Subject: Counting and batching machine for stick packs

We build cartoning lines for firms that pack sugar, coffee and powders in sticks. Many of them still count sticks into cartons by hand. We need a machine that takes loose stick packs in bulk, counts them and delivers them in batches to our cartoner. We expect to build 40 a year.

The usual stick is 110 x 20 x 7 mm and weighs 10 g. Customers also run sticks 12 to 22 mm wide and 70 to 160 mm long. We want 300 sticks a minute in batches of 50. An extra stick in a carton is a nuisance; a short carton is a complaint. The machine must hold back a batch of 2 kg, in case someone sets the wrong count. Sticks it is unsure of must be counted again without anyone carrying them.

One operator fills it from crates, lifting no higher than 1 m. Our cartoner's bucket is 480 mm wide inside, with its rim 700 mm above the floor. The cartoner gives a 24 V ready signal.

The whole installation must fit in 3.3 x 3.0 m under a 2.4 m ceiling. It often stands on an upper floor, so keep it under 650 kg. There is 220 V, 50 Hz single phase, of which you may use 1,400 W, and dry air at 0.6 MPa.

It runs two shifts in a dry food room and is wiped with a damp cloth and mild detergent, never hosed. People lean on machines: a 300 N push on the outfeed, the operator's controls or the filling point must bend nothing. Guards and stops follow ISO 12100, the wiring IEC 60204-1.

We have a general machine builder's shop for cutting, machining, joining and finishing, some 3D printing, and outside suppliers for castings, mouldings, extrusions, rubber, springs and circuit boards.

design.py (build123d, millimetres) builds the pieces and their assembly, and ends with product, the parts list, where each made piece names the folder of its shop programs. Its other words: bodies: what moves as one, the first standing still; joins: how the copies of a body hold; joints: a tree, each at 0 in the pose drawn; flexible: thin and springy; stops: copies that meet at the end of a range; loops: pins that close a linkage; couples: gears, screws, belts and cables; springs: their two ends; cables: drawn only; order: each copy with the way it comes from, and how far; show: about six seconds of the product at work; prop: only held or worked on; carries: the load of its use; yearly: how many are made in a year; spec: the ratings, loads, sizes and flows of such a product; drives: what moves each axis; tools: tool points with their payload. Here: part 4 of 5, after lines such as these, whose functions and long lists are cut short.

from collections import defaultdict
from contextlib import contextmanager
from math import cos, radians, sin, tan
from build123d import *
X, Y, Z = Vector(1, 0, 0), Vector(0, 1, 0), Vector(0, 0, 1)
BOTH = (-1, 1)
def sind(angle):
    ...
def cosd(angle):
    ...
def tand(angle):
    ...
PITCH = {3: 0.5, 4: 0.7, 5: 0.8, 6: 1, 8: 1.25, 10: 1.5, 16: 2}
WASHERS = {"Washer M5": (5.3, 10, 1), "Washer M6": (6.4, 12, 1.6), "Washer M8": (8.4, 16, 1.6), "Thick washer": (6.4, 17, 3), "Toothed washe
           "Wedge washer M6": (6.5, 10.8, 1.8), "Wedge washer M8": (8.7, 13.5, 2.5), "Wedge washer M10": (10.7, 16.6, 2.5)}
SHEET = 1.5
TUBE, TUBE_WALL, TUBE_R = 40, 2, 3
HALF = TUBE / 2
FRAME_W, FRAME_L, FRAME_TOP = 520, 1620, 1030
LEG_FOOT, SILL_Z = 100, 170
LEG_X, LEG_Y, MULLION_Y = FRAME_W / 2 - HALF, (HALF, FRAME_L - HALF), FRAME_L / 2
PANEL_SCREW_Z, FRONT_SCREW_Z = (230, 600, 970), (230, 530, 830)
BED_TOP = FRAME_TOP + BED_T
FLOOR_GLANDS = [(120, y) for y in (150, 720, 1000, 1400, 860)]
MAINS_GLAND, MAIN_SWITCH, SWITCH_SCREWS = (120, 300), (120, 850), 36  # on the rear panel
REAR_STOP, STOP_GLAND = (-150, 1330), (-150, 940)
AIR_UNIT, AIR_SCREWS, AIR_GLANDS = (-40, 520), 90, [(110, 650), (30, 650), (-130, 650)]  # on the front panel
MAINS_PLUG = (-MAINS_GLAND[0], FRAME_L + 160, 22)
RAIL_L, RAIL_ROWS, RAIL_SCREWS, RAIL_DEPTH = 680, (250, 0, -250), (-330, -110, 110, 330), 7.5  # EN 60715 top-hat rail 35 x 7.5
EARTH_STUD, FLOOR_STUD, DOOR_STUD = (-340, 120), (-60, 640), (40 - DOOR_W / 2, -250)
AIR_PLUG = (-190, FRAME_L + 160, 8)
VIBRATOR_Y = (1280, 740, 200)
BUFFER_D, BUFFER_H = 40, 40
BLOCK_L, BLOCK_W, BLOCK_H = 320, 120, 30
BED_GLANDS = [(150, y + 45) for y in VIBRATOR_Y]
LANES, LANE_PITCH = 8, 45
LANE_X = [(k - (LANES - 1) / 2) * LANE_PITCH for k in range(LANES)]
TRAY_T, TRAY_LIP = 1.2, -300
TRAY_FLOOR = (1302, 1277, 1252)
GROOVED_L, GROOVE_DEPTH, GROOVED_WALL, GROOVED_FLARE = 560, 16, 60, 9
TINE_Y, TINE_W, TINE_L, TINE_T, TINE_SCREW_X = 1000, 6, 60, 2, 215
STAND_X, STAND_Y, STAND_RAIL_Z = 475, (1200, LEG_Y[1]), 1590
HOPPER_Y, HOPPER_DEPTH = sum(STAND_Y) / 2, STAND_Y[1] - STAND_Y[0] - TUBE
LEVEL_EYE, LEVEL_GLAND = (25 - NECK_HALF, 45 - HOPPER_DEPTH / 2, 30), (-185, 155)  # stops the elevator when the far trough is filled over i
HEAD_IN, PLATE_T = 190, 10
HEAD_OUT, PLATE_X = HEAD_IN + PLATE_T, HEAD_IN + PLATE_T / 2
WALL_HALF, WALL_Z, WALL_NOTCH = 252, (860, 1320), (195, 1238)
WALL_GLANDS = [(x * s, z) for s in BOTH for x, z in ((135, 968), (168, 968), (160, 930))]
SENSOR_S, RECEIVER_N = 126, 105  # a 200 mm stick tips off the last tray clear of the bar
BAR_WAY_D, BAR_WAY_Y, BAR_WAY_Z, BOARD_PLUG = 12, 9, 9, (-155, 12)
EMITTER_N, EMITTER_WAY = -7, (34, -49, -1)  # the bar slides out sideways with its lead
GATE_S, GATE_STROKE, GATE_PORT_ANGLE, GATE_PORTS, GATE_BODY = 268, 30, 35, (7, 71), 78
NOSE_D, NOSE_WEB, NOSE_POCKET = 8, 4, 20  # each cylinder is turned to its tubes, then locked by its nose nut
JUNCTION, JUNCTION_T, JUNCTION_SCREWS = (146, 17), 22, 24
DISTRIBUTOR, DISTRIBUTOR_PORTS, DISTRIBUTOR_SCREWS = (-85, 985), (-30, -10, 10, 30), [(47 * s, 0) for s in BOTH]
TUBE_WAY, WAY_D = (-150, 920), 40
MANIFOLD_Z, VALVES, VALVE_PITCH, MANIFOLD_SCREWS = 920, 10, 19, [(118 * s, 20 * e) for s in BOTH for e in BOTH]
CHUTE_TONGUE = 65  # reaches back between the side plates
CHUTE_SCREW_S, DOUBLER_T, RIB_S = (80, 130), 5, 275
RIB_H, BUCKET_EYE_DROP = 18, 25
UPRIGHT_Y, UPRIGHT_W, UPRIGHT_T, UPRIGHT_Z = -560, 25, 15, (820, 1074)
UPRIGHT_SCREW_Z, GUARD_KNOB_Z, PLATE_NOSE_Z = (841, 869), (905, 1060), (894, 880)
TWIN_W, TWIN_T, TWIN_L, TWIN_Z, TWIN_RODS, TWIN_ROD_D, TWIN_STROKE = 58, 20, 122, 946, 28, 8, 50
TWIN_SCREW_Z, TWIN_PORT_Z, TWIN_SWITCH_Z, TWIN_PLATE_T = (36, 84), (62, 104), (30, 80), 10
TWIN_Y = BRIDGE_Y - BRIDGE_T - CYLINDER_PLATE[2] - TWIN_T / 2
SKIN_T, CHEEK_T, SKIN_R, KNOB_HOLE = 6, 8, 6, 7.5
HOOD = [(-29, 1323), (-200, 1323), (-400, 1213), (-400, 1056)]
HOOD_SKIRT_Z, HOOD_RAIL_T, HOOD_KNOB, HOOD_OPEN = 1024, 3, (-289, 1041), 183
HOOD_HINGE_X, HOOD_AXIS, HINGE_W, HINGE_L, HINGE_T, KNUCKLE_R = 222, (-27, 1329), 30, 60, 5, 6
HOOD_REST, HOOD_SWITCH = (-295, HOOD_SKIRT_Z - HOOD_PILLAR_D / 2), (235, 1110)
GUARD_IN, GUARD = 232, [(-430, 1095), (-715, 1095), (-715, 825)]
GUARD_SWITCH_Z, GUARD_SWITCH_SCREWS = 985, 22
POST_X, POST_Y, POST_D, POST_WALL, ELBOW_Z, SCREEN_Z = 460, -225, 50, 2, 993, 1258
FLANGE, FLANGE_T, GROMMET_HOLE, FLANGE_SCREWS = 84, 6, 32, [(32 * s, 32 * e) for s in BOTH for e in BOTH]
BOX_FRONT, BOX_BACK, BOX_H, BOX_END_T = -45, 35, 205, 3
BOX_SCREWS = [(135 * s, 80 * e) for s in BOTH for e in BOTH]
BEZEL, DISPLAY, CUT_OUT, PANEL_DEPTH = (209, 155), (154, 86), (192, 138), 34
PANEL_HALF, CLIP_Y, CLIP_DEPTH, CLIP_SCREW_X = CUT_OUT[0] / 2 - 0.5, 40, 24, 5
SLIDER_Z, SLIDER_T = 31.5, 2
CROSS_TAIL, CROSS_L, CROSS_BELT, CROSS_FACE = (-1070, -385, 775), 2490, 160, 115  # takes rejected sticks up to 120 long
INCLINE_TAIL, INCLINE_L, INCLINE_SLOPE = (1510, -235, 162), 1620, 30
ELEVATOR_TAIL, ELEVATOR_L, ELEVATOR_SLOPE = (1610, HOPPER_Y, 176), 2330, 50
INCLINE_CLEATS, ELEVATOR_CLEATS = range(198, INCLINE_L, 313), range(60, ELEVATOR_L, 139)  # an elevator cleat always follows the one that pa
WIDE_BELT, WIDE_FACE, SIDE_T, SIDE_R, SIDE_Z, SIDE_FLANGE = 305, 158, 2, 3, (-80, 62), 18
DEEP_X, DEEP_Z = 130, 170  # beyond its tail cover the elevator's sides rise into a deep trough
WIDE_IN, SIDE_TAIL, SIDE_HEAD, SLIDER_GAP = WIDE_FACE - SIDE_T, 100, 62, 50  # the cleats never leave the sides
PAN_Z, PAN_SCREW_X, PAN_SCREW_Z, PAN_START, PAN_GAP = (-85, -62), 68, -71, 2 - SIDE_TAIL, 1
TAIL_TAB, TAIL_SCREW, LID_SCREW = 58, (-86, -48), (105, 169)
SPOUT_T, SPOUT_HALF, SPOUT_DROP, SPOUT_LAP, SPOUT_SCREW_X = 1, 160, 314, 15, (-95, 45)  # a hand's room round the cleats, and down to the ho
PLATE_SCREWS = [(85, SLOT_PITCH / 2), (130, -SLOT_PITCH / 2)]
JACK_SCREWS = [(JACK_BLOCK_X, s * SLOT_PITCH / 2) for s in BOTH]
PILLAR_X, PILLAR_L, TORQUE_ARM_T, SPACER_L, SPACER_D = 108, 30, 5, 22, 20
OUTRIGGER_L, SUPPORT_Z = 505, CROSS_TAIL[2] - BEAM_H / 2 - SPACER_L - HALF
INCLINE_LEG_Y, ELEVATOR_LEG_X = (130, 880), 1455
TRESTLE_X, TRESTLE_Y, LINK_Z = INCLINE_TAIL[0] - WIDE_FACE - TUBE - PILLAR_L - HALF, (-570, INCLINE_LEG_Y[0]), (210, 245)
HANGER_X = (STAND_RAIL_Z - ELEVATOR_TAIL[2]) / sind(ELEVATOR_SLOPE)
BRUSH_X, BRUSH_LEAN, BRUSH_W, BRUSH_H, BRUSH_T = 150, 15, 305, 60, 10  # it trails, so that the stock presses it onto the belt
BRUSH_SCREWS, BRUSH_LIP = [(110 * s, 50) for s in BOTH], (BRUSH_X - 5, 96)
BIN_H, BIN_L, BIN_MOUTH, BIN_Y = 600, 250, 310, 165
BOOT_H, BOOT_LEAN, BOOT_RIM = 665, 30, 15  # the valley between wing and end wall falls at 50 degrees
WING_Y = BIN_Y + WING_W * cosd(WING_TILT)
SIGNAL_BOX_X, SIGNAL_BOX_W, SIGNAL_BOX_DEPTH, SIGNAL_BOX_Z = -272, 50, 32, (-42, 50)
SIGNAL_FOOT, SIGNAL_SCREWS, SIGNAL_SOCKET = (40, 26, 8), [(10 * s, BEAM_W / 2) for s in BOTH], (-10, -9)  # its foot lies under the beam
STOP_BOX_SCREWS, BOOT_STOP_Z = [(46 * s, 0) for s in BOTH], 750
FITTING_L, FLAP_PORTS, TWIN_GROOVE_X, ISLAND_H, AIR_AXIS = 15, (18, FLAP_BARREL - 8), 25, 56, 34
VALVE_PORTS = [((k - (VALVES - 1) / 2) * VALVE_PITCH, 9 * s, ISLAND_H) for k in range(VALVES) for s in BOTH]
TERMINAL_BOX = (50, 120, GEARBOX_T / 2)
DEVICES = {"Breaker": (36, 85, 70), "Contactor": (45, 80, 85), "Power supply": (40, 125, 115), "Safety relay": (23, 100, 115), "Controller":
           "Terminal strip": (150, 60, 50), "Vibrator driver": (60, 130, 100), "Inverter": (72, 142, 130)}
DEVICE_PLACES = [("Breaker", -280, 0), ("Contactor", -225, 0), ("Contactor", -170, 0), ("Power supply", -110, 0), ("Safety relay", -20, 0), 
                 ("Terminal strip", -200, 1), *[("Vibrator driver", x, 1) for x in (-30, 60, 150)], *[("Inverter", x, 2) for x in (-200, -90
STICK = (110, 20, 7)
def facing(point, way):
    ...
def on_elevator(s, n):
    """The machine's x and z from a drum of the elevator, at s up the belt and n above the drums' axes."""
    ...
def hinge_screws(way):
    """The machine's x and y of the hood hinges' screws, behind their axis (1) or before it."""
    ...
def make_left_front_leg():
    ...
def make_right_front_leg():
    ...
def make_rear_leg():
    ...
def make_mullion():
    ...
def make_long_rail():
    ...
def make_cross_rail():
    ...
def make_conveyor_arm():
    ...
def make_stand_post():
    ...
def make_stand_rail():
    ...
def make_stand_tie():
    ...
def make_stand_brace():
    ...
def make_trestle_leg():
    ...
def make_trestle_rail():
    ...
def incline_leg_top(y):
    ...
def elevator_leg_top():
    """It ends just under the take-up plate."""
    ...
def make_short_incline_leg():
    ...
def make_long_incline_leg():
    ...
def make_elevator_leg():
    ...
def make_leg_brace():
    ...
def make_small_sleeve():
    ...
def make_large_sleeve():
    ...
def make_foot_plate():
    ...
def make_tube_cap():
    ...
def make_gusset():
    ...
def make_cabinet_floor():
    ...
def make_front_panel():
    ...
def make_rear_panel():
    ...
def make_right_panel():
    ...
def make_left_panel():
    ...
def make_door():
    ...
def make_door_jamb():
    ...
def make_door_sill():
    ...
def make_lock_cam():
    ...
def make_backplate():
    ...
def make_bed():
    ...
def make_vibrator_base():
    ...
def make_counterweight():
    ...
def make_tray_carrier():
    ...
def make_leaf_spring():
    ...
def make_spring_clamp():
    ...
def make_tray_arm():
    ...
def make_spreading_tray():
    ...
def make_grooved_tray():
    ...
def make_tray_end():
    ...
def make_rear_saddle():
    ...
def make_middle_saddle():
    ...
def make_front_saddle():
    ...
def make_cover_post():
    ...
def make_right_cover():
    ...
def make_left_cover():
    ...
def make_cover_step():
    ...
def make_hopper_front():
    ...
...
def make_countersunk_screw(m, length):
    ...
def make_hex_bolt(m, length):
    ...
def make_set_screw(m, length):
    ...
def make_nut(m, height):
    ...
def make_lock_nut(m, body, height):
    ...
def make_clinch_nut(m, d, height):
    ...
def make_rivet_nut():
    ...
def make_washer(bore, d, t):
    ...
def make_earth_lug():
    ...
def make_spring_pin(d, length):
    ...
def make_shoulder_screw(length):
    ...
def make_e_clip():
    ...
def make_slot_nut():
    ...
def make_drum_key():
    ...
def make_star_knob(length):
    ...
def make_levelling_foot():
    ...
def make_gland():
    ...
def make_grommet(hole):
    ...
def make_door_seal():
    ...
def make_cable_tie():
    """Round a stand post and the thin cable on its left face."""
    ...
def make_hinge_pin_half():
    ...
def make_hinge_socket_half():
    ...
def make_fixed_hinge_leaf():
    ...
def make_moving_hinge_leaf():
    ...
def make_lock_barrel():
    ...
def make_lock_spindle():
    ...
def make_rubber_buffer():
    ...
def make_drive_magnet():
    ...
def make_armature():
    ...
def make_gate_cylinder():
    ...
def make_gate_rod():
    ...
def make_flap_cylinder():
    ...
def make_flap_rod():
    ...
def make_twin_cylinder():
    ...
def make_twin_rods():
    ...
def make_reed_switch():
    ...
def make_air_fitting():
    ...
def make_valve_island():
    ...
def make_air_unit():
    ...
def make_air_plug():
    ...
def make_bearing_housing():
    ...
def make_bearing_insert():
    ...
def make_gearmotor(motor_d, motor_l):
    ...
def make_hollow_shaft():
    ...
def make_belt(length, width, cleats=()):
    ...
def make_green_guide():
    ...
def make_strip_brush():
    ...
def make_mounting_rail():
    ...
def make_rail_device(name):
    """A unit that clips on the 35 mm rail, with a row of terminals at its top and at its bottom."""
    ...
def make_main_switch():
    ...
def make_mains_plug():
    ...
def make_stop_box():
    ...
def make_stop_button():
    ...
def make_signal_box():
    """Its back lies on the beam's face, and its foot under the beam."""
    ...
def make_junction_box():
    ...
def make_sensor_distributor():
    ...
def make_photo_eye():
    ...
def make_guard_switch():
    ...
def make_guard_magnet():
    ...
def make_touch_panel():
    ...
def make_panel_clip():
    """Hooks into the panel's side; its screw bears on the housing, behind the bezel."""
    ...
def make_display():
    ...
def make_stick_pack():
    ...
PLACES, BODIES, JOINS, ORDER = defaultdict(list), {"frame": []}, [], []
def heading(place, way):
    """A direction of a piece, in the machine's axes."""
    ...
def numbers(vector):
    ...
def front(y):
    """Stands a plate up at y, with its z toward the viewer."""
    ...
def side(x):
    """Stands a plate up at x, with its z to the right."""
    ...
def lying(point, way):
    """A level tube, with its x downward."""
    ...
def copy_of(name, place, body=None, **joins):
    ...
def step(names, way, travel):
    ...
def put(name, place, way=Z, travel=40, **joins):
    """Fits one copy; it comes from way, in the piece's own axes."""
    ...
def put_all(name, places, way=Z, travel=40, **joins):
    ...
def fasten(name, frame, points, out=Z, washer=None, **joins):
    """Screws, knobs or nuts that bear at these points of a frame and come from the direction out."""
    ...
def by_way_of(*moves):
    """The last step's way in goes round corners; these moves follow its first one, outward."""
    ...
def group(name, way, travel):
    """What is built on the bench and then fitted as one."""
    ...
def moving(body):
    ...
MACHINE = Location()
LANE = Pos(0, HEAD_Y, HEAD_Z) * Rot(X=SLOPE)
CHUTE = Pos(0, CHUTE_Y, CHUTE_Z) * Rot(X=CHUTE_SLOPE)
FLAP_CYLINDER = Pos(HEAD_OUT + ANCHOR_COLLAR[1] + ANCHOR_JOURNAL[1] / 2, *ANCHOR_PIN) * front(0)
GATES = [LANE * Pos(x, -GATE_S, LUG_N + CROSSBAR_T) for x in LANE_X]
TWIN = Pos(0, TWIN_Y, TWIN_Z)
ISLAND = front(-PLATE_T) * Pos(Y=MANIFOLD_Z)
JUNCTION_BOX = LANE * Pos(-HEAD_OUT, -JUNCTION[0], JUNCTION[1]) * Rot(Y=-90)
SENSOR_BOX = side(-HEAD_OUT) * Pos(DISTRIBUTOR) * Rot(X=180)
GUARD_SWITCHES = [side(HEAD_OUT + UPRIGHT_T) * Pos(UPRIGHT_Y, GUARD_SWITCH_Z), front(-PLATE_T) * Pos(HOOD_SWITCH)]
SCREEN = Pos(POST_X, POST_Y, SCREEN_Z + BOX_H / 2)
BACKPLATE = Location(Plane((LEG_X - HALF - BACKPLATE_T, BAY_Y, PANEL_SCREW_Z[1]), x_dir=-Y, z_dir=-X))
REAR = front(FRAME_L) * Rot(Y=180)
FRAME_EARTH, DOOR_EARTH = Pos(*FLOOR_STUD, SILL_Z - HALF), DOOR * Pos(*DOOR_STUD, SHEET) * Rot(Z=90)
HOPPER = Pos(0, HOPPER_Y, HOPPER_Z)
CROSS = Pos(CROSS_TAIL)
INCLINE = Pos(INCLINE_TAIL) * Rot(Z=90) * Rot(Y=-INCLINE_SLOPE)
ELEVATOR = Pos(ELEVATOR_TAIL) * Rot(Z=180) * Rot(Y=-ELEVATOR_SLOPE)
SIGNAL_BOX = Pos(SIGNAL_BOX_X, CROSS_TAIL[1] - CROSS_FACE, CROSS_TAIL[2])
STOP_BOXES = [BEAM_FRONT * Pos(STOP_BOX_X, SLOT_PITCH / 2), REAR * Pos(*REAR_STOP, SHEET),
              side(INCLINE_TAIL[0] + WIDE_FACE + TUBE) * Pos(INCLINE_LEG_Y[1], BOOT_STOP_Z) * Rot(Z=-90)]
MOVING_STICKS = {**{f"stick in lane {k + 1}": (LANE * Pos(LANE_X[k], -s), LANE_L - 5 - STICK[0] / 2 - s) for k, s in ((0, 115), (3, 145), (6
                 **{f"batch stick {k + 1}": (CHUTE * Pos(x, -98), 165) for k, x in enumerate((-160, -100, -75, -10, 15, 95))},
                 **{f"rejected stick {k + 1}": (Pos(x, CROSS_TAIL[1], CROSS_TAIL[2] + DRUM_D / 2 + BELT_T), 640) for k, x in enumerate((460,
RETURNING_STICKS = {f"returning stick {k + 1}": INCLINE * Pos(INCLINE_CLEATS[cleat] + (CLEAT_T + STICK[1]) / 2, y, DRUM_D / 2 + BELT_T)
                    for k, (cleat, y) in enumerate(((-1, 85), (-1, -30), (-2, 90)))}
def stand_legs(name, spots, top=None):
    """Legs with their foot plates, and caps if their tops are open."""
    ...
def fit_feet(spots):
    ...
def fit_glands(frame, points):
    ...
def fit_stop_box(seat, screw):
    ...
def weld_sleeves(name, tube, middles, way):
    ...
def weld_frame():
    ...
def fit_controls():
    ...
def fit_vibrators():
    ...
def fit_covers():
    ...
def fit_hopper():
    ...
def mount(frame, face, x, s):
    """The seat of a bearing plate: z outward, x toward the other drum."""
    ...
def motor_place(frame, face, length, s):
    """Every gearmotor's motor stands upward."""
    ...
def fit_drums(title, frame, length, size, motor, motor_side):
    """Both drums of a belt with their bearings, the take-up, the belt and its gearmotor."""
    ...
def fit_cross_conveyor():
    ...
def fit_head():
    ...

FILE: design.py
def fit_screen():
    elbow, flange, face = (POST_X, POST_Y, ELBOW_Z), side(HEAD_OUT) * Pos(POST_Y, ELBOW_Z), SCREEN * front(BOX_FRONT)
    with group("screen", X, 100):
        root = put("Arm flange", flange)
        arm = put("Screen arm", lying(elbow, -X), -Z, weld=root)
        post = put("Screen post", Pos(elbow), travel=60, weld=arm)
        base = put("Screen base", SCREEN * Pos(Z=-BOX_H / 2), weld=post)
        shell = put("Screen shell", SCREEN, weld=base)
        fasten("Clinch nut M4", SCREEN * front(BOX_BACK - SHEET), BOX_SCREWS, press=shell)
        put("Screen top", SCREEN * Pos(Z=BOX_H / 2 - BOX_END_T), weld=shell)
        fasten("Grommet", flange, [(0, 0)], -Z, press=root)
        fasten("Grommet", SCREEN, [(0, 0, BOX_END_T - BOX_H / 2)], press=base)
        step([copy_of("Touch panel", face), copy_of("Display", face, glue="Touch panel-1")], -Y, 70)
        for edge in [face * Rot(Z=turn) * Pos(PANEL_HALF, e * CLIP_Y) for turn in (0, 180) for e in BOTH]:
            put("Panel clip", edge * Pos(Z=-CLIP_DEPTH), X, 4, clamp="Touch panel-1")
            by_way_of(Y * 90)
            fasten("Set screw M4x30", edge, [(CLIP_SCREW_X, 0, -SHEET - 30)], -Z)
        put("Screen back", SCREEN * front(BOX_BACK + SHEET), -Z)
        fasten("Button screw M4x8", SCREEN * front(BOX_BACK + SHEET), BOX_SCREWS, -Z)
    fasten("Cap screw M6x16", flange * Pos(Z=FLANGE_T), FLANGE_SCREWS)


def weld_slope(title, frame, length, names, hangers=()):
    bed, sides = put(f"{title} bed", frame * Pos(Z=SLIDER_Z)), []
    for s, name in zip((1, -1), names):
        with group(f"{name} {title} side".lower(), heading(frame, Y * s), 40):
            sides.append(put(f"{name} {title.lower()} side", frame * Pos(Y=s * WIDE_FACE), weld=bed))
            for x, points in ((0, [*PLATE_SCREWS, *JACK_SCREWS, *hangers]), (length, PLATE_SCREWS)):
                fasten("Clinch nut M6", mount(frame, WIDE_IN, x, s), points, -Z, press=sides[-1])
            fasten("Clinch nut M4", frame, [(LID_SCREW[0], s * LID_SCREW[1], SIDE_Z[1] - SIDE_T)], -Z, press=sides[-1])
    return sides


def weld_slope_legs(name, spots, top, sides, across):
    legs = []
    for s, spot, web in zip(BOTH, spots, sides):
        with group(f"{name.lower()} {len(legs) + 1}", across * s, 60):
            legs += stand_legs(name, [spot], round(top))
        JOINS.append([legs[-1], web, "weld"])
    put("Leg brace", lying(Vector(*spots[0], SILL_Z) + across * HALF, across), X, 120, weld=legs)


def fit_belt_guards(title, frame):
    for k, start in enumerate(pan_starts(title), 1):
        with group(f"{title.lower()} pan {k}", heading(frame, X), pan_end(title) - start + 200):
            pan = put(f"{title} pan", frame * Pos(X=start))
            for s in BOTH:
                fasten("Clinch nut M4", frame, [(x, s * (WIDE_IN - SHEET), z) for x, z in pan_screws(title, [start])], Y * -s, press=pan)
    with group(f"{title.lower()} tail cover", heading(frame, -X), 25):
        cover, brush = put("Tail cover", frame), frame * Location(brush_plane())
        for s in BOTH:
            fasten("Clinch nut M4", frame, [(TAIL_SCREW[0], s * (WIDE_IN - SHEET), TAIL_SCREW[1])], Y * -s, press=cover)
        fasten("Clinch nut M4", brush * Pos(Z=-SHEET), BRUSH_SCREWS, -Z, press=cover)
        put("Strip brush", brush)
        fasten("Button screw M4x20", brush * Pos(Z=BRUSH_T), BRUSH_SCREWS)
    by_way_of(heading(frame, Z - X / 2) * 150)
    fasten("Button screw M4x8", frame, [(LID_SCREW[0], s * LID_SCREW[1], SIDE_Z[1] + SHEET) for s in BOTH])
    for s in BOTH:
        fasten("Button screw M4x8", frame, [(x, s * WIDE_FACE, z) for x, z in (TAIL_SCREW, *pan_screws(title, pan_starts(title)))], Y * s)


def fit_spout():
    head, screws = Pos((ELEVATOR * Pos(X=ELEVATOR_L)).position), [on_elevator(x, PAN_SCREW_Z) for x in SPOUT_SCREW_X]
    with group("spout", heading(ELEVATOR, X), 250):
        skin, cheeks = put("Spout skin", head), []
        for s in BOTH:
            cheeks.append(put("Spout cheek", head * front(s * (WIDE_IN - SPOUT_T / 2) + SPOUT_T / 2), Z * -s, weld=skin))
            fasten("Clinch nut M4", head * front(s * (WIDE_IN - SPOUT_T)), screws, Z * s, press=cheeks[-1])
        put("Spout back", head * side(spout_throat(SPOUT_LAP)[0]), weld=cheeks)
    for s in BOTH:
        fasten("Button screw M4x8", head * front(s * WIDE_FACE), screws, Z * -s)


def fit_elevator():
    spots = [(ELEVATOR_LEG_X, HOPPER_Y + s * (WIDE_FACE + HALF)) for s in BOTH]
    boot, (x, z) = Pos(ELEVATOR_TAIL), boot_corner(DEEP_Z)
    with group("elevator", X, 700):
        sides = weld_slope("Elevator", ELEVATOR, ELEVATOR_L, ("Front", "Rear"), [(HANGER_X, 0)])
        weld_slope_legs("Elevator leg", spots, elevator_leg_top(), sides, Y)
        wing = put("Boot wing", boot * Pos(Y=-WING_Y), weld=sides[0])
        wall = put("Boot wall", boot * Pos(Y=BIN_Y), weld=sides[1])
        put("Boot end", boot * Pos(x, 0, z) * Rot(Y=ELEVATOR_SLOPE - BOOT_LEAN) * Rot(Z=90), -Y, weld=[wing, wall])
        fit_feet(spots)
        fit_drums("Elevator", ELEVATOR, ELEVATOR_L, "Wide", "Slope", -1)
        fit_belt_guards("Elevator", ELEVATOR)
        fit_spout()
    for s in BOTH:
        hanger = Pos((ELEVATOR * Pos(X=HANGER_X)).position) * lying((0, s * WIDE_FACE, 0), Y * s)
        put("Spacer", hanger, X, 100)
        fasten("Cap screw M6x70", hanger, [(0, 0, SPACER_L + TUBE)], washer="Washer M6")


def fit_incline():
    foot = INCLINE * Pos(wall_x(-BRUSH_LEAN), 0, SIDE_Z[1])
    spots = [[(INCLINE_TAIL[0] + s * (WIDE_FACE + HALF), y) for s in BOTH] for y in INCLINE_LEG_Y]
    with group("incline", X, 300):
        sides = weld_slope("Incline", INCLINE, INCLINE_L, ("Left", "Right"))
        for name, pair, y in zip(("Short incline leg", "Long incline leg"), spots, INCLINE_LEG_Y):
            weld_slope_legs(name, pair, incline_leg_top(y), sides, X)
        weld_sleeves("Large sleeve", "Short incline leg-1", [(*spots[0][0], z) for z in LINK_Z], -X)
        cheeks = [put("Bin cheek", foot * front(s * BIN_Y + SHEET / 2), Y, weld=web) for s, web in zip((1, -1), sides)]
        put("Bin front", foot * Location(Plane((0, 0), x_dir=-Y, z_dir=-brush_plane().z_dir)), Y, weld=cheeks)
        fit_feet(spots[0] + spots[1])
        fit_drums("Incline", INCLINE, INCLINE_L, "Wide", "Slope", -1)
        fit_belt_guards("Incline", INCLINE)
        fasten("Rivet nut", STOP_BOXES[2], STOP_BOX_SCREWS, crimp="Long incline leg-2")
        fit_stop_box(STOP_BOXES[2], "Button screw M5x20")
    links = [(INCLINE_LEG_Y[0], z) for z in LINK_Z]
    put_all("Long spacer", [side(TRESTLE_X + HALF) * Pos(p) for p in links], X)
    fasten("Cap screw M8x120", side(TRESTLE_X - HALF), links, -Z)
    fasten("Lock nut M8", side(TRESTLE_X + HALF + PILLAR_L + TUBE), links)
    by_way_of(Y * 400, X * 600)


def fit_guards():
    leaf_top = Pos(Z=HOOD[0][1] + HINGE_T)
    put("Hood rail", Pos(Z=WALL_Z[1]))
    with moving("hood"), group("hood", Z, 20):
        skin = put("Hood skin", Pos(Z=HOOD[0][1]))
        for s in BOTH:
            with group(f"{'left' if s < 0 else 'right'} hood cheek", X * s, 40):
                cheek = put("Hood cheek", side(s * (WALL_HALF + CHEEK_T / 2) - CHEEK_T / 2), glue=skin)  # annealed, then solvent-cemented
                fasten("Star knob M6x20", side(s * (WALL_HALF + CHEEK_T)), [HOOD_KNOB], Z * s)
                fasten("Lock nut M6", side(s * WALL_HALF), [HOOD_KNOB], Z * -s, washer="Washer M6")
            hinge = Pos(s * HOOD_HINGE_X, *HOOD_AXIS)
            step([copy_of("Fixed hinge leaf", hinge, "frame"), copy_of("Moving hinge leaf", hinge)], Z, 20)
        fasten("Countersunk screw M5x20", leaf_top, hinge_screws(-1))
        fasten("Lock nut M5", Pos(Z=HOOD[0][1] - SKIN_T), hinge_screws(-1), -Z, washer="Washer M5")
        put("Guard magnet", side(WALL_HALF - 4) * Pos(-PLATE_T - 10, HOOD_SWITCH[1]), -Z, glue=cheek)
    by_way_of(Y * -20, Z * 300)
    fasten("Countersunk screw M5x20", leaf_top, hinge_screws(1))
    with group("guard", -Y, 320):
        skin = put("Guard skin", Pos(0, *GUARD[1]))
        for s in BOTH:
            cheek = put("Guard cheek", side(s * (GUARD_IN + CHEEK_T / 2) - CHEEK_T / 2), Z * s, glue=skin)
            put_all("Guard boss", [facing((s * GUARD_IN, UPRIGHT_Y, z), X * -s) for z in GUARD_KNOB_Z], glue=cheek)
        put("Guard magnet", side(GUARD_IN - 4) * Pos(UPRIGHT_Y, GUARD_SWITCH_Z), -Z, glue=cheek)
        put("Sign plate", front(GUARD[2][0]) * Pos(Y=GUARD[2][1] + 3), glue=skin)
    for s in BOTH:
        fasten("Star knob M6x35", MACHINE, [(s * (GUARD_IN + CHEEK_T), UPRIGHT_Y, z) for z in GUARD_KNOB_Z], X * s)


def close_cabinet():
    with group("rear panel", Y, 100):
        panel = put("Rear panel", REAR)
        put("Main switch", REAR * Pos(*MAIN_SWITCH, SHEET), travel=60)
        fasten("Button screw M4x8", REAR * Pos(MAIN_SWITCH), [(s * SWITCH_SCREWS, 0) for s in BOTH], -Z)
        fit_glands(REAR, [MAINS_GLAND, STOP_GLAND])
        fasten("Clinch nut M6", REAR * Pos(REAR_STOP), STOP_BOX_SCREWS, -Z, press=panel)
        fit_stop_box(STOP_BOXES[1], "Cap screw M6x16")
    fasten("Button screw M5x10", REAR, [(s * LEG_X, z, SHEET) for s in BOTH for z in PANEL_SCREW_Z])
    put("Mains plug", facing(MAINS_PLUG, Y))
    put("Air plug", facing(AIR_PLUG, Y))
    for s, name, posts in ((-1, "Left panel", [MULLION_Y, LEG_Y[1]]), (1, "Right panel", [MULLION_Y, *LEG_Y])):
        put(name, side(s * (FRAME_W + SHEET) / 2 - SHEET / 2), Z * s, 100)
        fasten("Button screw M5x10", MACHINE, [(s * (FRAME_W / 2 + SHEET), y, z) for y in posts for z in PANEL_SCREW_Z], X * s)


def load_sticks():
    for k in range(12):
        x, y = (2 * (k % 4) - 3) * LANE_PITCH + (0, 13, -13)[k // 4], VIBRATOR_Y[0] + TRAY_LIP + (240, 100, 65)[k // 4] + 12 * (k % 3)
        put("Stick pack", Pos(x, y, TRAY_FLOOR[0]), travel=10, body="tray 1", rests="Spreading tray-1")
        by_way_of(Y * (TINE_Y + 85 - y), Z * 400)
    for k, x in enumerate(LANE_X * 2):
        stage, flank = 1 + k // LANES, Plane((0, 0, 0), x_dir=(LANE_PITCH / 2, 0, GROOVE_DEPTH), z_dir=(-GROOVE_DEPTH, 0, LANE_PITCH / 2))
        place = Pos(x, VIBRATOR_Y[stage] + TRAY_LIP + 180 + 40 * (3 * k % 7), TRAY_FLOOR[stage]) * Rot(Z=180 * (k % 3)) * Location(flank) * Pos(X=STICK[1] / 2 + 1.5)
        put("Stick pack", place, travel=10, body=f"tray {stage + 1}", rests=f"Grooved tray-{3 - stage}")
        by_way_of(Z * 100)
    for name, place in RETURNING_STICKS.items():
        put("Stick pack", place, body=name)
    for name, (place, _) in MOVING_STICKS.items():
        if "lane" in name:
            put("Stick pack", place, travel=55, body=name)
            by_way_of(heading(LANE, -Y) * (30 + (LANE.inverse() * place).position.Y), heading(LANE, Z) * 200)
        else:
            put("Stick pack", place, (Y + Z / 2).normalized() if "batch" in name else Z, 70, body=name)
            by_way_of(Z * 300)


weld_frame()
fit_controls()
fit_vibrators()
fit_cross_conveyor()
fit_head()
fit_covers()
fit_hopper()
close_cabinet()
fit_elevator()
fit_incline()
fit_screen()
load_sticks()
fit_guards()


# ---------------------------------------------------------------- cables and air tubes

CABLES = []
BLACK, GREY, BLUE, PALE, EARTH = "black rubber", "grey plastic", "blue plastic", "#e6e2dc plastic", "green plastic"
COLLECTOR_WRAP = [Vector(-100, TWIN_Y, 1046), Vector(-223, TWIN_Y - 8, 975), Vector(-223, -430, TUBE_WAY[1] - 20), Vector(-212, TUBE_WAY[0] - 45, TUBE_WAY[1] - 12)]


def spot(frame, *point):
    return (frame * Pos(*point)).position


def lead(d, finish, *corners, start="frame"):
    """A cable through these corners, each rounded to four diameters; it begins on the body start."""
    route = [Vector(p) for p in corners]
    ways = [(b - a).normalized() for a, b in zip(route, route[1:])]
    backs = [0] + [4 * d * tand(u.get_angle(v) / 2) for u, v in zip(ways, ways[1:])] + [0]
    through = []
    for a, b, way, after, before in zip(route, route[1:], ways, backs, backs[1:]):
        length = (b - a).length
        straight = [after, length - before] if length > after + before + 1 else [length * after / (after + before)]
        through += [["frame", numbers(a + way * run), numbers(way)] for run in straight]
    through[0][0] = start
    CABLES.append({"d": d, "finish": finish, "through": through})


def alongside(route, offset):
    """The same route, shifted to one side: a tube's place in its wrap."""
    ways = [(b - a).normalized() for a, b in zip(route, route[1:])]
    points = [route[0] + offset]
    for corner, u, v in zip(route[1:], ways, ways[1:] + ways[-1:]):
        points.append(points[-1] + u * ((corner - points[-1]).dot(u + v) / u.dot(u + v)))
    return points


def to_valve(port, x, y, z):
    """From outside a side plate, through its hole, to a port of the valve island."""
    end = spot(ISLAND * Pos(Z=FITTING_L - 2), *VALVE_PORTS[port])
    return [(x, y, z), (end.X, y, z), end - Y * 18, end]


def run_air_tubes():
    way_y, way_z = TUBE_WAY
    wrap = [spot(LANE, 110, 35 - GATE_S, 76), spot(LANE, -228, 35 - GATE_S, 84), Vector(-230, -385, way_z + 6), Vector(-230, way_y - 45, way_z + 6)]
    lead(20, BLACK, *wrap)
    for port in range(2 * LANES):
        gate, height = GATES[port // 2] * Rot(Z=180 - GATE_PORT_ANGLE), GATE_PORTS[port % 2]
        radius, angle = (7.5, port * 360 / 11) if port < 11 else (3.5, port * 72)
        inside = alongside(wrap, Vector(0, cosd(angle), sind(angle)) * radius)
        loop = [spot(gate, FITTING_L + 4, 0, height), spot(gate, 42, 0, height)]
        entry = Vector(LANE_X[port // 2] - 64, inside[0].Y, inside[0].Z)
        joining = [entry, inside[1]] if port > 3 else [inside[1] + (inside[2] - inside[1]) * 0.12 + X * 10]
        end = inside[-1]
        lead(4, PALE, *loop, *joining, inside[2], *to_valve(port, end.X, way_y + wrap[-1].X - end.X, end.Z))

    lead(12, BLACK, *COLLECTOR_WRAP)
    for port, s, height in zip((16, 17), BOTH, TWIN_PORT_Z):
        inside = alongside(COLLECTOR_WRAP, Y * (2.2 * s))
        outlet = spot(TWIN, 2 - TWIN_W / 2 - FITTING_L, 0, height)
        lead(4, PALE, outlet, outlet - X * 12, *inside[:-1], *to_valve(port, inside[-1].X, way_y - 2.2 * s, way_z - 12))

    for port, s, along in zip((18, 19), BOTH, FLAP_PORTS):
        outlet = spot(FLAP_CYLINDER, 0, FITTING_L + 8, along)
        top = outlet + Z * (26 + 6 * s)
        lead(4, PALE, outlet, top, *to_valve(port, 221 + 3 * s, way_y + 3 * s, way_z), start="flap cylinder")

    outlet, inlet = spot(front(-SHEET) * Pos(AIR_UNIT), 82, 0, AIR_AXIS), spot(ISLAND, VALVES * VALVE_PITCH / 2, 40, 20)
    lead(8, BLUE, outlet, (178, outlet.Y, outlet.Z), (182, -46, 1010), (inlet.X, inlet.Y, 1010), inlet)
    (x, _, z), inlet = AIR_PLUG, spot(front(-SHEET) * Pos(AIR_UNIT), -82, 0, AIR_AXIS)
    lead(8, BLUE, AIR_PLUG, (x, inlet.Y, z), (x, inlet.Y, inlet.Z), inlet)


def terminal(name, up, across=0, depth=30, number=1):
    """A terminal on top of (up = 1) or under a unit on the backplate, and the point where its wire meets the next wireway."""
    _, x, row = [p for p in DEVICE_PLACES if p[0] == name][number - 1]
    wireway = RAIL_ROWS[row] + up * (125 if 0 <= row - up <= 2 else 110)
    return [spot(BACKPLATE, x + across, y, depth) for y in (RAIL_ROWS[row] + up * DEVICES[name][1] / 2, wireway)]


def link(d, finish, first, second):
    lead(d, finish, *first, *second[::-1])


def wire_cabinet():
    gland, switch = Vector(-MAINS_GLAND[0], FRAME_L, MAINS_GLAND[1]), Vector(-MAIN_SWITCH[0], FRAME_L + SHEET - 55, MAIN_SWITCH[1])
    lead(9, BLACK, MAINS_PLUG, (gland.X, gland.Y + 90, MAINS_PLUG[2]), gland + Y * 90, gland - Y * 110, (gland.X, gland.Y - 110, switch.Z - 10), switch - Z * 10)
    breaker = terminal("Breaker", 1, depth=45)
    lead(9, BLACK, switch + Z * 10, (switch.X, 900, switch.Z + 10), (60, breaker[1].Y, breaker[1].Z), *breaker[::-1])
    link(6, BLACK, terminal("Breaker", -1, 8), terminal("Contactor", -1, -10))
    link(6, BLACK, terminal("Breaker", -1, -8, 50), terminal("Power supply", -1, 0, 50))
    link(6, BLACK, terminal("Contactor", 1, -10, 50), terminal("Contactor", 1, 10, 50, 2))
    link(6, BLACK, terminal("Contactor", -1, -15), terminal("Terminal strip", 1, 65))
    for k in (1, 2, 3):
        link(6, BLACK, terminal("Terminal strip", -1, 75 - 10 * k, 8 + 8 * k), terminal("Vibrator driver", -1, -15, 8 + 8 * k, k))
        link(6, BLACK, terminal("Terminal strip", -1, 9 * k - 78, 8 + 8 * k), terminal("Inverter", 1, 0, 32 + 8 * k, k))
        link(4, GREY, terminal("Controller", -1, 35 * k - 75, 20 + 6 * k), terminal("Vibrator driver", 1, 0, 20 + 6 * k, k))
    for k in (1, 2):
        link(4, GREY, terminal("Inverter", 1, 25, 90, k), terminal("Inverter", 1, -25, 90, k + 1))
    bus, last = terminal("Controller", -1, 70, 60), terminal("Inverter", 1, 25, 60, 3)
    lead(4, GREY, *bus, (bus[1].X, bus[1].Y, last[1].Z), *last[::-1])
    lead(4, EARTH, *terminal("Terminal strip", 1, -65, 14), *[spot(BACKPLATE * Pos(EARTH_STUD), x, 0, 3.2) for x in (45, 18)])
    lug = spot(FRAME_EARTH, 45, 0, 3.2)
    lead(4, EARTH, *across_cabinet(terminal("Terminal strip", 1, -55, 24), lug.X, lug.Y), lug, spot(FRAME_EARTH, 18, 0, 3.2))
    slack = [spot(DOOR_EARTH, x, 0, z) for x, z in ((18, 3.2), (50, 3.2), (130, 90), (260, 40))]
    lead(4, EARTH, *slack, *across_cabinet(terminal("Terminal strip", 1, -45, 34), 50, slack[0].Y)[::-1], start="door")
    link(4, BLUE, terminal("Power supply", 1, 10), terminal("Safety relay", 1, -6))
    link(4, BLUE, terminal("Power supply", 1, -10, 36), terminal("Controller", 1, -75, 36))
    for k in (1, 2):
        link(4, BLUE, terminal("Safety relay", 1, 0, 10 + 6 * k), terminal("Contactor", 1, 0, 10 + 6 * k, k))
    link(4, BLUE, terminal("Safety relay", 1, 6), terminal("Controller", 1, -60))


def across_cabinet(start, x, y):
    """From a wireway out to x, clear of the units, and along the cabinet to y."""
    return [*start, (x, start[1].Y, start[1].Z), (x, y, start[1].Z)]


def through_floor(start, x, k, z):
    gland_x, gland_y = FLOOR_GLANDS[k]
    return [*across_cabinet(start, x, gland_y), (gland_x, gland_y, start[1].Z), (gland_x, gland_y, z)]


def wire_drives():
    for k, (gland_x, y) in enumerate(BED_GLANDS, 1):
        x, coil = 20 + 10 * k, BED_TOP + BUFFER_H + BLOCK_H + 38
        lead(6, BLACK, *across_cabinet(terminal("Vibrator driver", -1, -22, 75, k), x, y - 60 * (k == 3)), (x, y, 930), (gland_x, y, 990), (gland_x, y, coil), (38, y, coil))
    motors = [motor_place(*belt) * Pos(TERMINAL_BOX) for belt in ((CROSS, CROSS_FACE, CROSS_L, 1), (INCLINE, WIDE_FACE, INCLINE_L, -1), (ELEVATOR, WIDE_FACE, ELEVATOR_L, -1))]
    cross, incline, elevator = [[spot(motor, *p) for p in ((-170, -80, 68), (55, 0, 75), (55, 0, 0), (15, 0, 0))] for motor in motors]
    x, y, _ = cross[2]
    lead(8, BLACK, *through_floor(terminal("Inverter", -1, number=3), 30, 0, 4), (x, y, 4), *cross[2:])
    x, y = INCLINE_TAIL[0] + WIDE_FACE + TUBE - 10, INCLINE_LEG_Y[1] + HALF + 5
    lead(8, BLACK, *through_floor(terminal("Inverter", -1, number=2), 30, 4, 4), (x, y + 40, 4), (x, y, 300), (x, y, 780), *incline)
    x, y = STAND_X - 50, FRAME_L + 5
    lead(8, BLACK, *through_floor(terminal("Inverter", -1, number=1), 42, 2, 4), (x, y + 15, 4), (STAND_X, y, 300), (STAND_X, y, STAND_RAIL_Z), *elevator)


def through_wall(start, gland, y):
    """From the backplate through a gland of the head's wall, and on to y."""
    x, z = WALL_GLANDS[gland]
    return [*across_cabinet(start, 12 * gland - 30, 130), (x, 70, z), (x, y, z)]


def wire_head():
    way_y, way_z = POST_Y, ELBOW_Z
    socket = spot(ISLAND, -VALVES * VALVE_PITCH / 2, 40, 20)
    lead(7, GREY, *through_wall(terminal("Controller", 1, 10, 55), 0, -75), (WALL_GLANDS[0][0], -75, 1030), (socket.X, socket.Y, 1030), socket)
    trunk = spot(JUNCTION_BOX, -24, 0, 14)
    lead(7, GREY, *through_wall(terminal("Controller", 1, -10, 55), 1, -110), (-160, way_y, way_z + 4), (-222, way_y, way_z + 4), spot(JUNCTION_BOX, -75, 0, 14), trunk)
    for d, n, s, tail in ((5.5, RECEIVER_N + BAR_WAY_Z, 1, [(50, 0, 14), (24, 0, 14)]), (4, EMITTER_N - BAR_WAY_Z, -1, [(0, 0, 46), (0, 0, JUNCTION_T + 6)])):
        board = [spot(LANE, x, -SENSOR_S - s * BAR_WAY_Y, high) for x, high in ((BOARD_PLUG[0], n + 8 * s), (-172, n), (8 * s - 238, n))]
        lead(d, BLACK, *board, *[spot(JUNCTION_BOX, *p) for p in tail])

    outlet = spot(SENSOR_BOX, -62, 0, 14)
    lead(5, GREY, *through_wall(terminal("Controller", 1, -30, 55), 2, -60), (-150, way_y + 4, outlet.Z), (-222, way_y + 4, outlet.Z), outlet - Y * 20, outlet)
    ports = [[spot(SENSOR_BOX, x, 0, z) for z in (46 + 5 * k, JUNCTION_T + 4)] for k, x in enumerate(DISTRIBUTOR_PORTS)]
    eye = CHUTE * Pos(0, 34 - RIB_S, -SHEET - BUCKET_EYE_DROP)
    beside, high = -HEAD_OUT - 5, WALL_Z[0] + 12
    turn = spot(CHUTE, beside, -CHUTE_TONGUE, -17)
    lead(4, GREY, eye.position, spot(eye, 0, 50, 0), spot(eye, beside, 100, 12), turn, (beside, turn.Y + 8, high), (beside, way_y, high), ports[0][0] - Z * 85, *ports[0])
    for s, height, port in zip(BOTH, TWIN_SWITCH_Z, ports[1:]):
        inside, groove = alongside(COLLECTOR_WRAP, Z * (3.6 * s)), TWIN * Pos(s * TWIN_GROOVE_X, 2 - TWIN_T / 2)
        over = [spot(groove, 0, 0, height + 22), spot(groove, 0, 0, TWIN_L + 12 + 2 * s), spot(TWIN, -60, -4, TWIN_L + 12 + 2 * s)]
        lead(2.5, GREY, *over, *inside, (-210, -190 + 4 * s, 955), *port)

    plugs = spot(SCREEN, 0, BOX_FRONT + PANEL_DEPTH + 11, -30)
    lead(8, GREY, *through_wall(terminal("Controller", 1, 30, 55), 3, -110), (WALL_GLANDS[3][0], way_y, way_z), (POST_X, way_y, way_z), plugs)
    (way_y, way_z), (guard, hood) = TUBE_WAY, GUARD_SWITCHES
    lead(4, GREY, *through_wall(terminal("Safety relay", 1, 0, 80), 5, -60), (160, way_y, way_z - 10), (232, way_y, way_z - 10), (232, -400, 925), spot(guard, 41, 0, 5), spot(guard, 11, 0, 5))
    lead(4, GREY, *through_wall(terminal("Safety relay", 1, 0, 90), 4, -60), (168, way_y + 6, way_z + 9), (222, way_y + 6, way_z + 9), (212, -40, 1040), spot(hood, 0, -38, 5), spot(hood, 0, -18, 5))


def wire_sensors():
    eye, gland = spot(HOPPER * Pos(LEVEL_EYE), 0, 0, SHEET + 34), spot(HOPPER * front(-HOPPER_DEPTH / 2 - 65), *LEVEL_GLAND)
    x, y = -STAND_X - HALF - 2, STAND_Y[0]
    post = [(x, y + 45, 60), (x, y, 160), (x, y, gland.Z - 90), (x, gland.Y, gland.Z)]
    lead(4, BLACK, *through_floor(terminal("Controller", -1, -75, 60), 8, 3, 60), *post, gland, (gland.X, eye.Y, gland.Z), (eye.X, eye.Y, gland.Z - 30), eye)
    glands = [[*across_cabinet(start, 55 - 30 * k, 90), (x, 50, z), (x, -70, z)] for k, ((x, z), start) in
              enumerate(zip(AIR_GLANDS, (terminal("Safety relay", -1, 6, 80), terminal("Safety relay", -1, -6, 90), terminal("Controller", -1, 50, 60))))]
    stop, rear_stop, boot_stop = [spot(box, 0, -50, 26) for box in STOP_BOXES]
    signal = spot(SIGNAL_BOX, *SIGNAL_SOCKET, SIGNAL_BOX_Z[0] - 6)
    low, under = SUPPORT_Z - HALF - 14, CROSS_TAIL[1] - 30
    lead(6, GREY, *glands[0], (LEG_X - 30, -100, low), (LEG_X - 30, under, low), (LEG_X + 40, under, low), (400, under, SUPPORT_Z + HALF), (stop.X - 120, under, SUPPORT_Z + HALF), stop - Z * 40, stop)
    inside, outside = [spot(REAR, *STOP_GLAND, z) for z in (-80, 55)]
    lead(6, GREY, *across_cabinet(terminal("Safety relay", 1, 0, 100), 0, 900), inside, outside, rear_stop - Z * 60, rear_stop)
    corner = boot_stop - Y * 35
    lead(6, GREY, *through_floor(terminal("Safety relay", -1, 0, 100), -10, 1, 3), (corner.X, corner.Y, 3), corner, boot_stop)
    lead(5, GREY, *glands[1], spot(front(-SHEET) * Pos(AIR_UNIT), 20, 90, AIR_AXIS), spot(front(-SHEET) * Pos(AIR_UNIT), 20, 55, AIR_AXIS))
    lead(5, GREY, *glands[2], (signal.X, -140, low), (signal.X, signal.Y, low), signal)


run_air_tubes()
wire_cabinet()
wire_drives()
wire_head()
wire_sensors()


def copies(name, piece):
    return [place * piece for place in PLACES[name]]


if __name__ == "__main__":
    assembly = Compound(children=[
        *copies("Left front leg", make_left_front_leg()),  # Left front leg
        *copies("Right front leg", make_right_front_leg()),  # Right front leg
        *copies("Rear leg", make_rear_leg()),  # Rear leg
        *copies("Mullion", make_mullion()),  # Mullion
        *copies("Long rail", make_long_rail()),  # Long rail
        *copies("Cross rail", make_cross_rail()),  # Cross rail
        *copies("Conveyor arm", make_conveyor_arm()),  # Conveyor arm
        *copies("Stand post", make_stand_post()),  # Stand post
        *copies("Stand rail", make_stand_rail()),  # Stand rail
        *copies("Stand tie", make_stand_tie()),  # Stand tie
        *copies("Stand brace", make_stand_brace()),  # Stand brace
        *copies("Trestle leg", make_trestle_leg()),  # Trestle leg
        *copies("Trestle rail", make_trestle_rail()),  # Trestle rail
        *copies("Short incline leg", make_short_incline_leg()),  # Short incline leg
        *copies("Long incline leg", make_long_incline_leg()),  # Long incline leg
        *copies("Elevator leg", make_elevator_leg()),  # Elevator leg
        *copies("Leg brace", make_leg_brace()),  # Leg brace
        *copies("Small sleeve", make_small_sleeve()),  # Small sleeve
        *copies("Large sleeve", make_large_sleeve()),  # Large sleeve
        *copies("Foot plate", make_foot_plate()),  # Foot plate
        *copies("Tube cap", make_tube_cap()),  # Tube cap
        *copies("Gusset", make_gusset()),  # Gusset
        *copies("Cabinet floor", make_cabinet_floor()),  # Cabinet floor
        *copies("Front panel", make_front_panel()),  # Front panel
        *copies("Rear panel", make_rear_panel()),  # Rear panel
        *copies("Right panel", make_right_panel()),  # Right panel
        *copies("Left panel", make_left_panel()),  # Left panel
        *copies("Door", make_door()),  # Door
        *copies("Door jamb", make_door_jamb()),  # Door jamb
        *copies("Door sill", make_door_sill()),  # Door sill
        *copies("Lock cam", make_lock_cam()),  # Lock cam
        *copies("Backplate", make_backplate()),  # Backplate
        *copies("Bed", make_bed()),  # Bed
        *copies("Vibrator base", make_vibrator_base()),  # Vibrator base
        *copies("Counterweight", make_counterweight()),  # Counterweight
        *copies("Tray carrier", make_tray_carrier()),  # Tray carrier
        *copies("Leaf spring", make_leaf_spring()),  # Leaf spring
        *copies("Spring clamp", make_spring_clamp()),  # Spring clamp
        *copies("Tray arm", make_tray_arm()),  # Tray arm
        *copies("Spreading tray", make_spreading_tray()),  # Spreading tray
        *copies("Grooved tray", make_grooved_tray()),  # Grooved tray
        *copies("Tray end", make_tray_end()),  # Tray end
        *copies("Rear saddle", make_rear_saddle()),  # Rear saddle
        *copies("Middle saddle", make_middle_saddle()),  # Middle saddle
        *copies("Front saddle", make_front_saddle()),  # Front saddle
        *copies("Cover post", make_cover_post()),  # Cover post
        *copies("Right cover", make_right_cover()),  # Right cover
        *copies("Left cover", make_left_cover()),  # Left cover

        *copies("Cover step", make_cover_step()),  # Cover step
        *copies("Hopper front", make_hopper_front()),  # Hopper front
        *copies("Hopper back", make_hopper_back()),  # Hopper back
        *copies("Hopper flank", make_hopper_flank()),  # Hopper flank
        *copies("Hopper side", make_hopper_side()),  # Hopper side
        *copies("Spreader", make_spreader()),  # Spreader
        *copies("Slide gate", make_slide_gate()),  # Slide gate
        *copies("Slide strip", make_slide_strip()),  # Slide strip
        *copies("Tine bar", make_tine_bar()),  # Tine bar
        *copies("Head wall", make_head_wall()),  # Head wall
        *copies("Side plate", make_side_plate()),  # Side plate
        *copies("Lane", make_lane()),  # Lane
        *copies("Lane pane", make_lane_pane()),  # Lane pane
        *copies("Lane tie", make_lane_tie()),  # Lane tie
        *copies("Receiver housing", make_receiver_housing()),  # Receiver housing
        *copies("Emitter housing", make_emitter_housing()),  # Emitter housing
        *copies("Emitter cap", make_emitter_cap()),  # Emitter cap
        *copies("Sensor window", make_sensor_window()),  # Sensor window
        *copies("Receiver board", make_receiver_board()),  # Receiver board
        *copies("Emitter board", make_emitter_board()),  # Emitter board
        *copies("Gate crossbar", make_gate_crossbar()),  # Gate crossbar
        *copies("Gate blade", make_gate_blade()),  # Gate blade
        *copies("Flap", make_flap()),  # Flap
        *copies("Flap cheek", make_flap_cheek()),  # Flap cheek
        *copies("Flap shaft", make_flap_shaft()),  # Flap shaft
        *copies("Flap bush", make_flap_bush()),  # Flap bush
        *copies("Flap lever", make_flap_lever()),  # Flap lever
        *copies("Anchor pin", make_anchor_pin()),  # Anchor pin
        *copies("Chute", make_chute()),  # Chute
        *copies("Chute doubler", make_chute_doubler()),  # Chute doubler
        *copies("Chute rib", make_chute_rib()),  # Chute rib
        *copies("Chute fin", make_chute_fin()),  # Chute fin
        *copies("Eye tab", make_eye_tab()),  # Eye tab
        *copies("Upright", make_upright()),  # Upright
        *copies("Bridge", make_bridge()),  # Bridge
        *copies("Cylinder plate", make_cylinder_plate()),  # Cylinder plate
        *copies("Cross member", make_cross_member()),  # Cross member
        *copies("Stop comb", make_stop_comb()),  # Stop comb
        *copies("Hood skin", make_hood_skin()),  # Hood skin
        *copies("Hood cheek", make_hood_cheek()),  # Hood cheek
        *copies("Hood rail", make_hood_rail()),  # Hood rail
        *copies("Hood pillar", make_hood_pillar()),  # Hood pillar
        *copies("Guard skin", make_guard_skin()),  # Guard skin
        *copies("Guard cheek", make_guard_cheek()),  # Guard cheek
        *copies("Guard boss", make_guard_boss()),  # Guard boss
        *copies("Sign plate", make_sign_plate()),  # Sign plate
        *copies("Screen post", make_screen_post()),  # Screen post
        *copies("Screen arm", make_screen_arm()),  # Screen arm
        *copies("Arm flange", make_arm_flange()),  # Arm flange
        *copies("Screen shell", make_screen_shell()),  # Screen shell
        *copies("Screen top", make_screen_top()),  # Screen top
        *copies("Screen base", make_screen_base()),  # Screen base
        *copies("Screen back", make_screen_back()),  # Screen back
        *copies("Conveyor beam", make_conveyor_beam()),  # Conveyor beam
        *copies("Conveyor bed", make_conveyor_bed()),  # Conveyor bed
        *copies("Guide strip", make_guide_strip()),  # Guide strip
        *copies("Nip guard", make_nip_guard()),  # Nip guard
        *copies("Left incline side", make_left_incline_side()),  # Left incline side
        *copies("Right incline side", make_right_incline_side()),  # Right incline side
        *copies("Front elevator side", make_front_elevator_side()),  # Front elevator side
        *copies("Rear elevator side", make_rear_elevator_side()),  # Rear elevator side
        *copies("Incline bed", make_incline_bed()),  # Incline bed
        *copies("Elevator bed", make_elevator_bed()),  # Elevator bed
        *copies("Incline pan", make_incline_pan()),  # Incline pan
        *copies("Elevator pan", make_elevator_pan()),  # Elevator pan
        *copies("Tail cover", make_tail_cover()),  # Tail cover
        *copies("Spout cheek", make_spout_cheek()),  # Spout cheek
        *copies("Spout skin", make_spout_skin()),  # Spout skin
        *copies("Spout back", make_spout_back()),  # Spout back
        *copies("Bin cheek", make_bin_cheek()),  # Bin cheek
        *copies("Bin front", make_bin_front()),  # Bin front
        *copies("Boot wing", make_boot_wing()),  # Boot wing
        *copies("Boot wall", make_boot_wall()),  # Boot wall
        *copies("Boot end", make_boot_end()),  # Boot end
        *copies("Head plate", make_head_plate()),  # Head plate
        *copies("Take-up plate", make_take_up_plate()),  # Take-up plate
        *copies("Jack block", make_jack_block()),  # Jack block
        *copies("Torque arm", make_torque_arm()),  # Torque arm
        *copies("Long spacer", make_long_spacer()),  # Long spacer
        *copies("Spacer", make_spacer()),  # Spacer
        *copies("Narrow drum", make_narrow_drum()),  # Narrow drum
        *copies("Wide drum", make_wide_drum()),  # Wide drum
        *copies("Drum disc", make_drum_disc()),  # Drum disc
        *copies("Narrow tail shaft", make_narrow_tail_shaft()),  # Narrow tail shaft
        *copies("Narrow drive shaft", make_narrow_drive_shaft()),  # Narrow drive shaft
        *copies("Wide tail shaft", make_wide_tail_shaft()),  # Wide tail shaft
        *copies("Wide drive shaft", make_wide_drive_shaft()),  # Wide drive shaft
        *copies("Cap screw M3x30", make_cap_screw(3, 30)),  # Cap screw M3x30
        *copies("Cap screw M4x30", make_cap_screw(4, 30)),  # Cap screw M4x30
        *copies("Earth stud", make_cap_screw(5, 12)),  # Earth stud
        *copies("Cap screw M5x20", make_cap_screw(5, 20)),  # Cap screw M5x20
        *copies("Cap screw M6x12", make_cap_screw(6, 12)),  # Cap screw M6x12
        *copies("Cap screw M6x16", make_cap_screw(6, 16)),  # Cap screw M6x16
        *copies("Cap screw M6x20", make_cap_screw(6, 20)),  # Cap screw M6x20
        *copies("Cap screw M6x25", make_cap_screw(6, 25)),  # Cap screw M6x25
        *copies("Cap screw M6x45", make_cap_screw(6, 45)),  # Cap screw M6x45
        *copies("Cap screw M6x50", make_cap_screw(6, 50)),  # Cap screw M6x50
        *copies("Cap screw M6x70", make_cap_screw(6, 70)),  # Cap screw M6x70
        *copies("Cap screw M8x16", make_cap_screw(8, 16)),  # Cap screw M8x16
        *copies("Cap screw M8x20", make_cap_screw(8, 20)),  # Cap screw M8x20
        *copies("Cap screw M8x25", make_cap_screw(8, 25)),  # Cap screw M8x25
        *copies("Cap screw M8x40", make_cap_screw(8, 40)),  # Cap screw M8x40
        *copies("Cap screw M8x45", make_cap_screw(8, 45)),  # Cap screw M8x45
        *copies("Cap screw M8x60", make_cap_screw(8, 60)),  # Cap screw M8x60
        *copies("Cap screw M8x120", make_cap_screw(8, 120)),  # Cap screw M8x120
        *copies("Cap screw M10x70", make_cap_screw(10, 70)),  # Cap screw M10x70
        *copies("Button screw M3x8", make_button_screw(3, 8)),  # Button screw M3x8
        *copies("Button screw M3x10", make_button_screw(3, 10)),  # Button screw M3x10
        *copies("Button screw M4x8", make_button_screw(4, 8)),  # Button screw M4x8
        *copies("Button screw M4x20", make_button_screw(4, 20)),  # Button screw M4x20
        *copies("Button screw M5x10", make_button_screw(5, 10)),  # Button screw M5x10
        *copies("Button screw M5x16", make_button_screw(5, 16)),  # Button screw M5x16
        *copies("Button screw M5x20", make_button_screw(5, 20)),  # Button screw M5x20
        *copies("Button screw M5x30", make_button_screw(5, 30)),  # Button screw M5x30
        *copies("Button screw M6x10", make_button_screw(6, 10)),  # Button screw M6x10
        *copies("Button screw M6x12", make_button_screw(6, 12)),  # Button screw M6x12
        *copies("Button screw M6x20", make_button_screw(6, 20)),  # Button screw M6x20
        *copies("Button screw M6x25", make_button_screw(6, 25)),  # Button screw M6x25
        *copies("Countersunk screw M5x20", make_countersunk_screw(5, 20)),  # Countersunk screw M5x20
        *copies("Countersunk screw M6x35", make_countersunk_screw(6, 35)),  # Countersunk screw M6x35
        *copies("Hex bolt M8x60", make_hex_bolt(8, 60)),  # Hex bolt M8x60
        *copies("Set screw M4x5", make_set_screw(4, 5)),  # Set screw M4x5
        *copies("Set screw M4x30", make_set_screw(4, 30)),  # Set screw M4x30
        *copies("Thin nut M4", make_nut(4, 2)),  # Thin nut M4
        *copies("Earth nut", make_nut(5, 4.7)),  # Earth nut
        *copies("Nut M8", make_nut(8, 6.8)),  # Nut M8
        *copies("Nose nut", make_nut(NOSE_D, 4)),  # Nose nut
        *copies("Eye nut", make_nut(12, 6)),  # Eye nut
        *copies("Thin nut M16", make_nut(16, 8)),  # Thin nut M16
        *copies("Gland nut", make_nut(16, 8)),  # Gland nut
        *copies("Barrel nut", make_nut(20, 10)),  # Barrel nut
        *copies("Lock nut M5", make_lock_nut(5, 4.7, 6.2)),  # Lock nut M5
        *copies("Lock nut M6", make_lock_nut(6, 5.2, 7)),  # Lock nut M6
        *copies("Lock nut M8", make_lock_nut(8, 6.8, 9.2)),  # Lock nut M8
        *copies("Clinch nut M4", make_clinch_nut(4, 7.9, 2)),  # Clinch nut M4
        *copies("Clinch nut M6", make_clinch_nut(6, 11, 4)),  # Clinch nut M6
        *copies("Rivet nut", make_rivet_nut()),  # Rivet nut
        *copies("Toothed washer", make_washer(*WASHERS["Toothed washer"])),  # Toothed washer
        *copies("Washer M5", make_washer(*WASHERS["Washer M5"])),  # Washer M5
        *copies("Washer M6", make_washer(*WASHERS["Washer M6"])),  # Washer M6
        *copies("Washer M8", make_washer(*WASHERS["Washer M8"])),  # Washer M8
        *copies("Thick washer", make_washer(*WASHERS["Thick washer"])),  # Thick washer
        *copies("Wedge washer M6", make_washer(*WASHERS["Wedge washer M6"])),  # Wedge washer M6
        *copies("Wedge washer M8", make_washer(*WASHERS["Wedge washer M8"])),  # Wedge washer M8
        *copies("Wedge washer M10", make_washer(*WASHERS["Wedge washer M10"])),  # Wedge washer M10
        *copies("Earth lug", make_earth_lug()),  # Earth lug
        *copies("Spring pin 3x20", make_spring_pin(3, 20)),  # Spring pin 3x20
        *copies("Spring pin 4x20", make_spring_pin(4, 20)),  # Spring pin 4x20
        *copies("Short shoulder screw", make_shoulder_screw(10)),  # Short shoulder screw
        *copies("E-clip", make_e_clip()),  # E-clip
        *copies("Slot nut", make_slot_nut()),  # Slot nut
        *copies("Drum key", make_drum_key()),  # Drum key
        *copies("Star knob M6x10", make_star_knob(10)),  # Star knob M6x10
        *copies("Star knob M6x20", make_star_knob(20)),  # Star knob M6x20
        *copies("Star knob M6x35", make_star_knob(35)),  # Star knob M6x35
        *copies("Levelling foot", make_levelling_foot()),  # Levelling foot
        *copies("Gland", make_gland()),  # Gland
        *copies("Grommet", make_grommet(GROMMET_HOLE)),  # Grommet
        *copies("Wide grommet", make_grommet(WAY_D)),  # Wide grommet
        *copies("Small grommet", make_grommet(BAR_WAY_D)),  # Small grommet
        *copies("Door seal", make_door_seal()),  # Door seal
        *copies("Cable tie", make_cable_tie()),  # Cable tie
        *copies("Hinge pin half", make_hinge_pin_half()),  # Hinge pin half
        *copies("Hinge socket half", make_hinge_socket_half()),  # Hinge socket half
        *copies("Fixed hinge leaf", make_fixed_hinge_leaf()),  # Fixed hinge leaf
        *copies("Moving hinge leaf", make_moving_hinge_leaf()),  # Moving hinge leaf
        *copies("Lock barrel", make_lock_barrel()),  # Lock barrel
        *copies("Lock spindle", make_lock_spindle()),  # Lock spindle
        *copies("Rubber buffer", make_rubber_buffer()),  # Rubber buffer
        *copies("Drive magnet", make_drive_magnet()),  # Drive magnet
        *copies("Armature", make_armature()),  # Armature
        *copies("Gate cylinder", make_gate_cylinder()),  # Gate cylinder
        *copies("Gate rod", make_gate_rod()),  # Gate rod
        *copies("Flap cylinder", make_flap_cylinder()),  # Flap cylinder
        *copies("Flap rod", make_flap_rod()),  # Flap rod
        *copies("Twin cylinder", make_twin_cylinder()),  # Twin cylinder
        *copies("Twin rods", make_twin_rods()),  # Twin rods
        *copies("Reed switch", make_reed_switch()),  # Reed switch
        *copies("Air fitting", make_air_fitting()),  # Air fitting
        *copies("Valve island", make_valve_island()),  # Valve island
        *copies("Air unit", make_air_unit()),  # Air unit
        *copies("Air plug", make_air_plug()),  # Air plug
        *copies("Bearing housing", make_bearing_housing()),  # Bearing housing
        *copies("Bearing insert", make_bearing_insert()),  # Bearing insert
        *copies("Cross gearmotor", make_gearmotor(110, 165)),  # Cross gearmotor
        *copies("Slope gearmotor", make_gearmotor(120, 180)),  # Slope gearmotor
        *copies("Cross hollow shaft", make_hollow_shaft()),  # Cross hollow shaft
        *copies("Slope hollow shaft", make_hollow_shaft()),  # Slope hollow shaft
        *copies("Cross belt", make_belt(CROSS_L, CROSS_BELT)),  # Cross belt
        *copies("Elevator belt", make_belt(ELEVATOR_L, WIDE_BELT, ELEVATOR_CLEATS)),  # Elevator belt
        *copies("Incline belt", make_belt(INCLINE_L, WIDE_BELT, INCLINE_CLEATS)),  # Incline belt
        *copies("Green guide", make_green_guide()),  # Green guide
        *copies("Strip brush", make_strip_brush()),  # Strip brush
        *copies("Mounting rail", make_mounting_rail()),  # Mounting rail
        *copies("Breaker", make_rail_device("Breaker")),  # Breaker
        *copies("Contactor", make_rail_device("Contactor")),  # Contactor
        *copies("Power supply", make_rail_device("Power supply")),  # Power supply
        *copies("Safety relay", make_rail_device("Safety relay")),  # Safety relay
        *copies("Controller", make_rail_device("Controller")),  # Controller
        *copies("Terminal strip", make_rail_device("Terminal strip")),  # Terminal strip
        *copies("Vibrator driver", make_rail_device("Vibrator driver")),  # Vibrator driver
        *copies("Inverter", make_rail_device("Inverter")),  # Inverter
        *copies("Main switch", make_main_switch()),  # Main switch
        *copies("Mains plug", make_mains_plug()),  # Mains plug
        *copies("Stop box", make_stop_box()),  # Stop box
        *copies("Stop button", make_stop_button()),  # Stop button
        *copies("Signal box", make_signal_box()),  # Signal box
        *copies("Junction box", make_junction_box()),  # Junction box
        *copies("Sensor distributor", make_sensor_distributor()),  # Sensor distributor
        *copies("Photo eye", make_photo_eye()),  # Photo eye
        *copies("Guard switch", make_guard_switch()),  # Guard switch
        *copies("Guard magnet", make_guard_magnet()),  # Guard magnet
        *copies("Touch panel", make_touch_panel()),  # Touch panel
        *copies("Panel clip", make_panel_clip()),  # Panel clip
        *copies("Display", make_display()),  # Display
        *copies("Stick pack", make_stick_pack()),  # Stick pack
    ])


def made(material, finish, *names, **more):
    return {name: {"folder": name.lower().replace(" ", "_").replace("-", "_"), "material": material, "finish": finish, **more} for name in names}


def thread(male, d, points, way, length, pitch=None):
    return [{"male": male, "d": d, "pitch": pitch or PITCH[d], "from": numbers(Vector(p)), "to": numbers(Vector(p) + way * length)} for p in points]
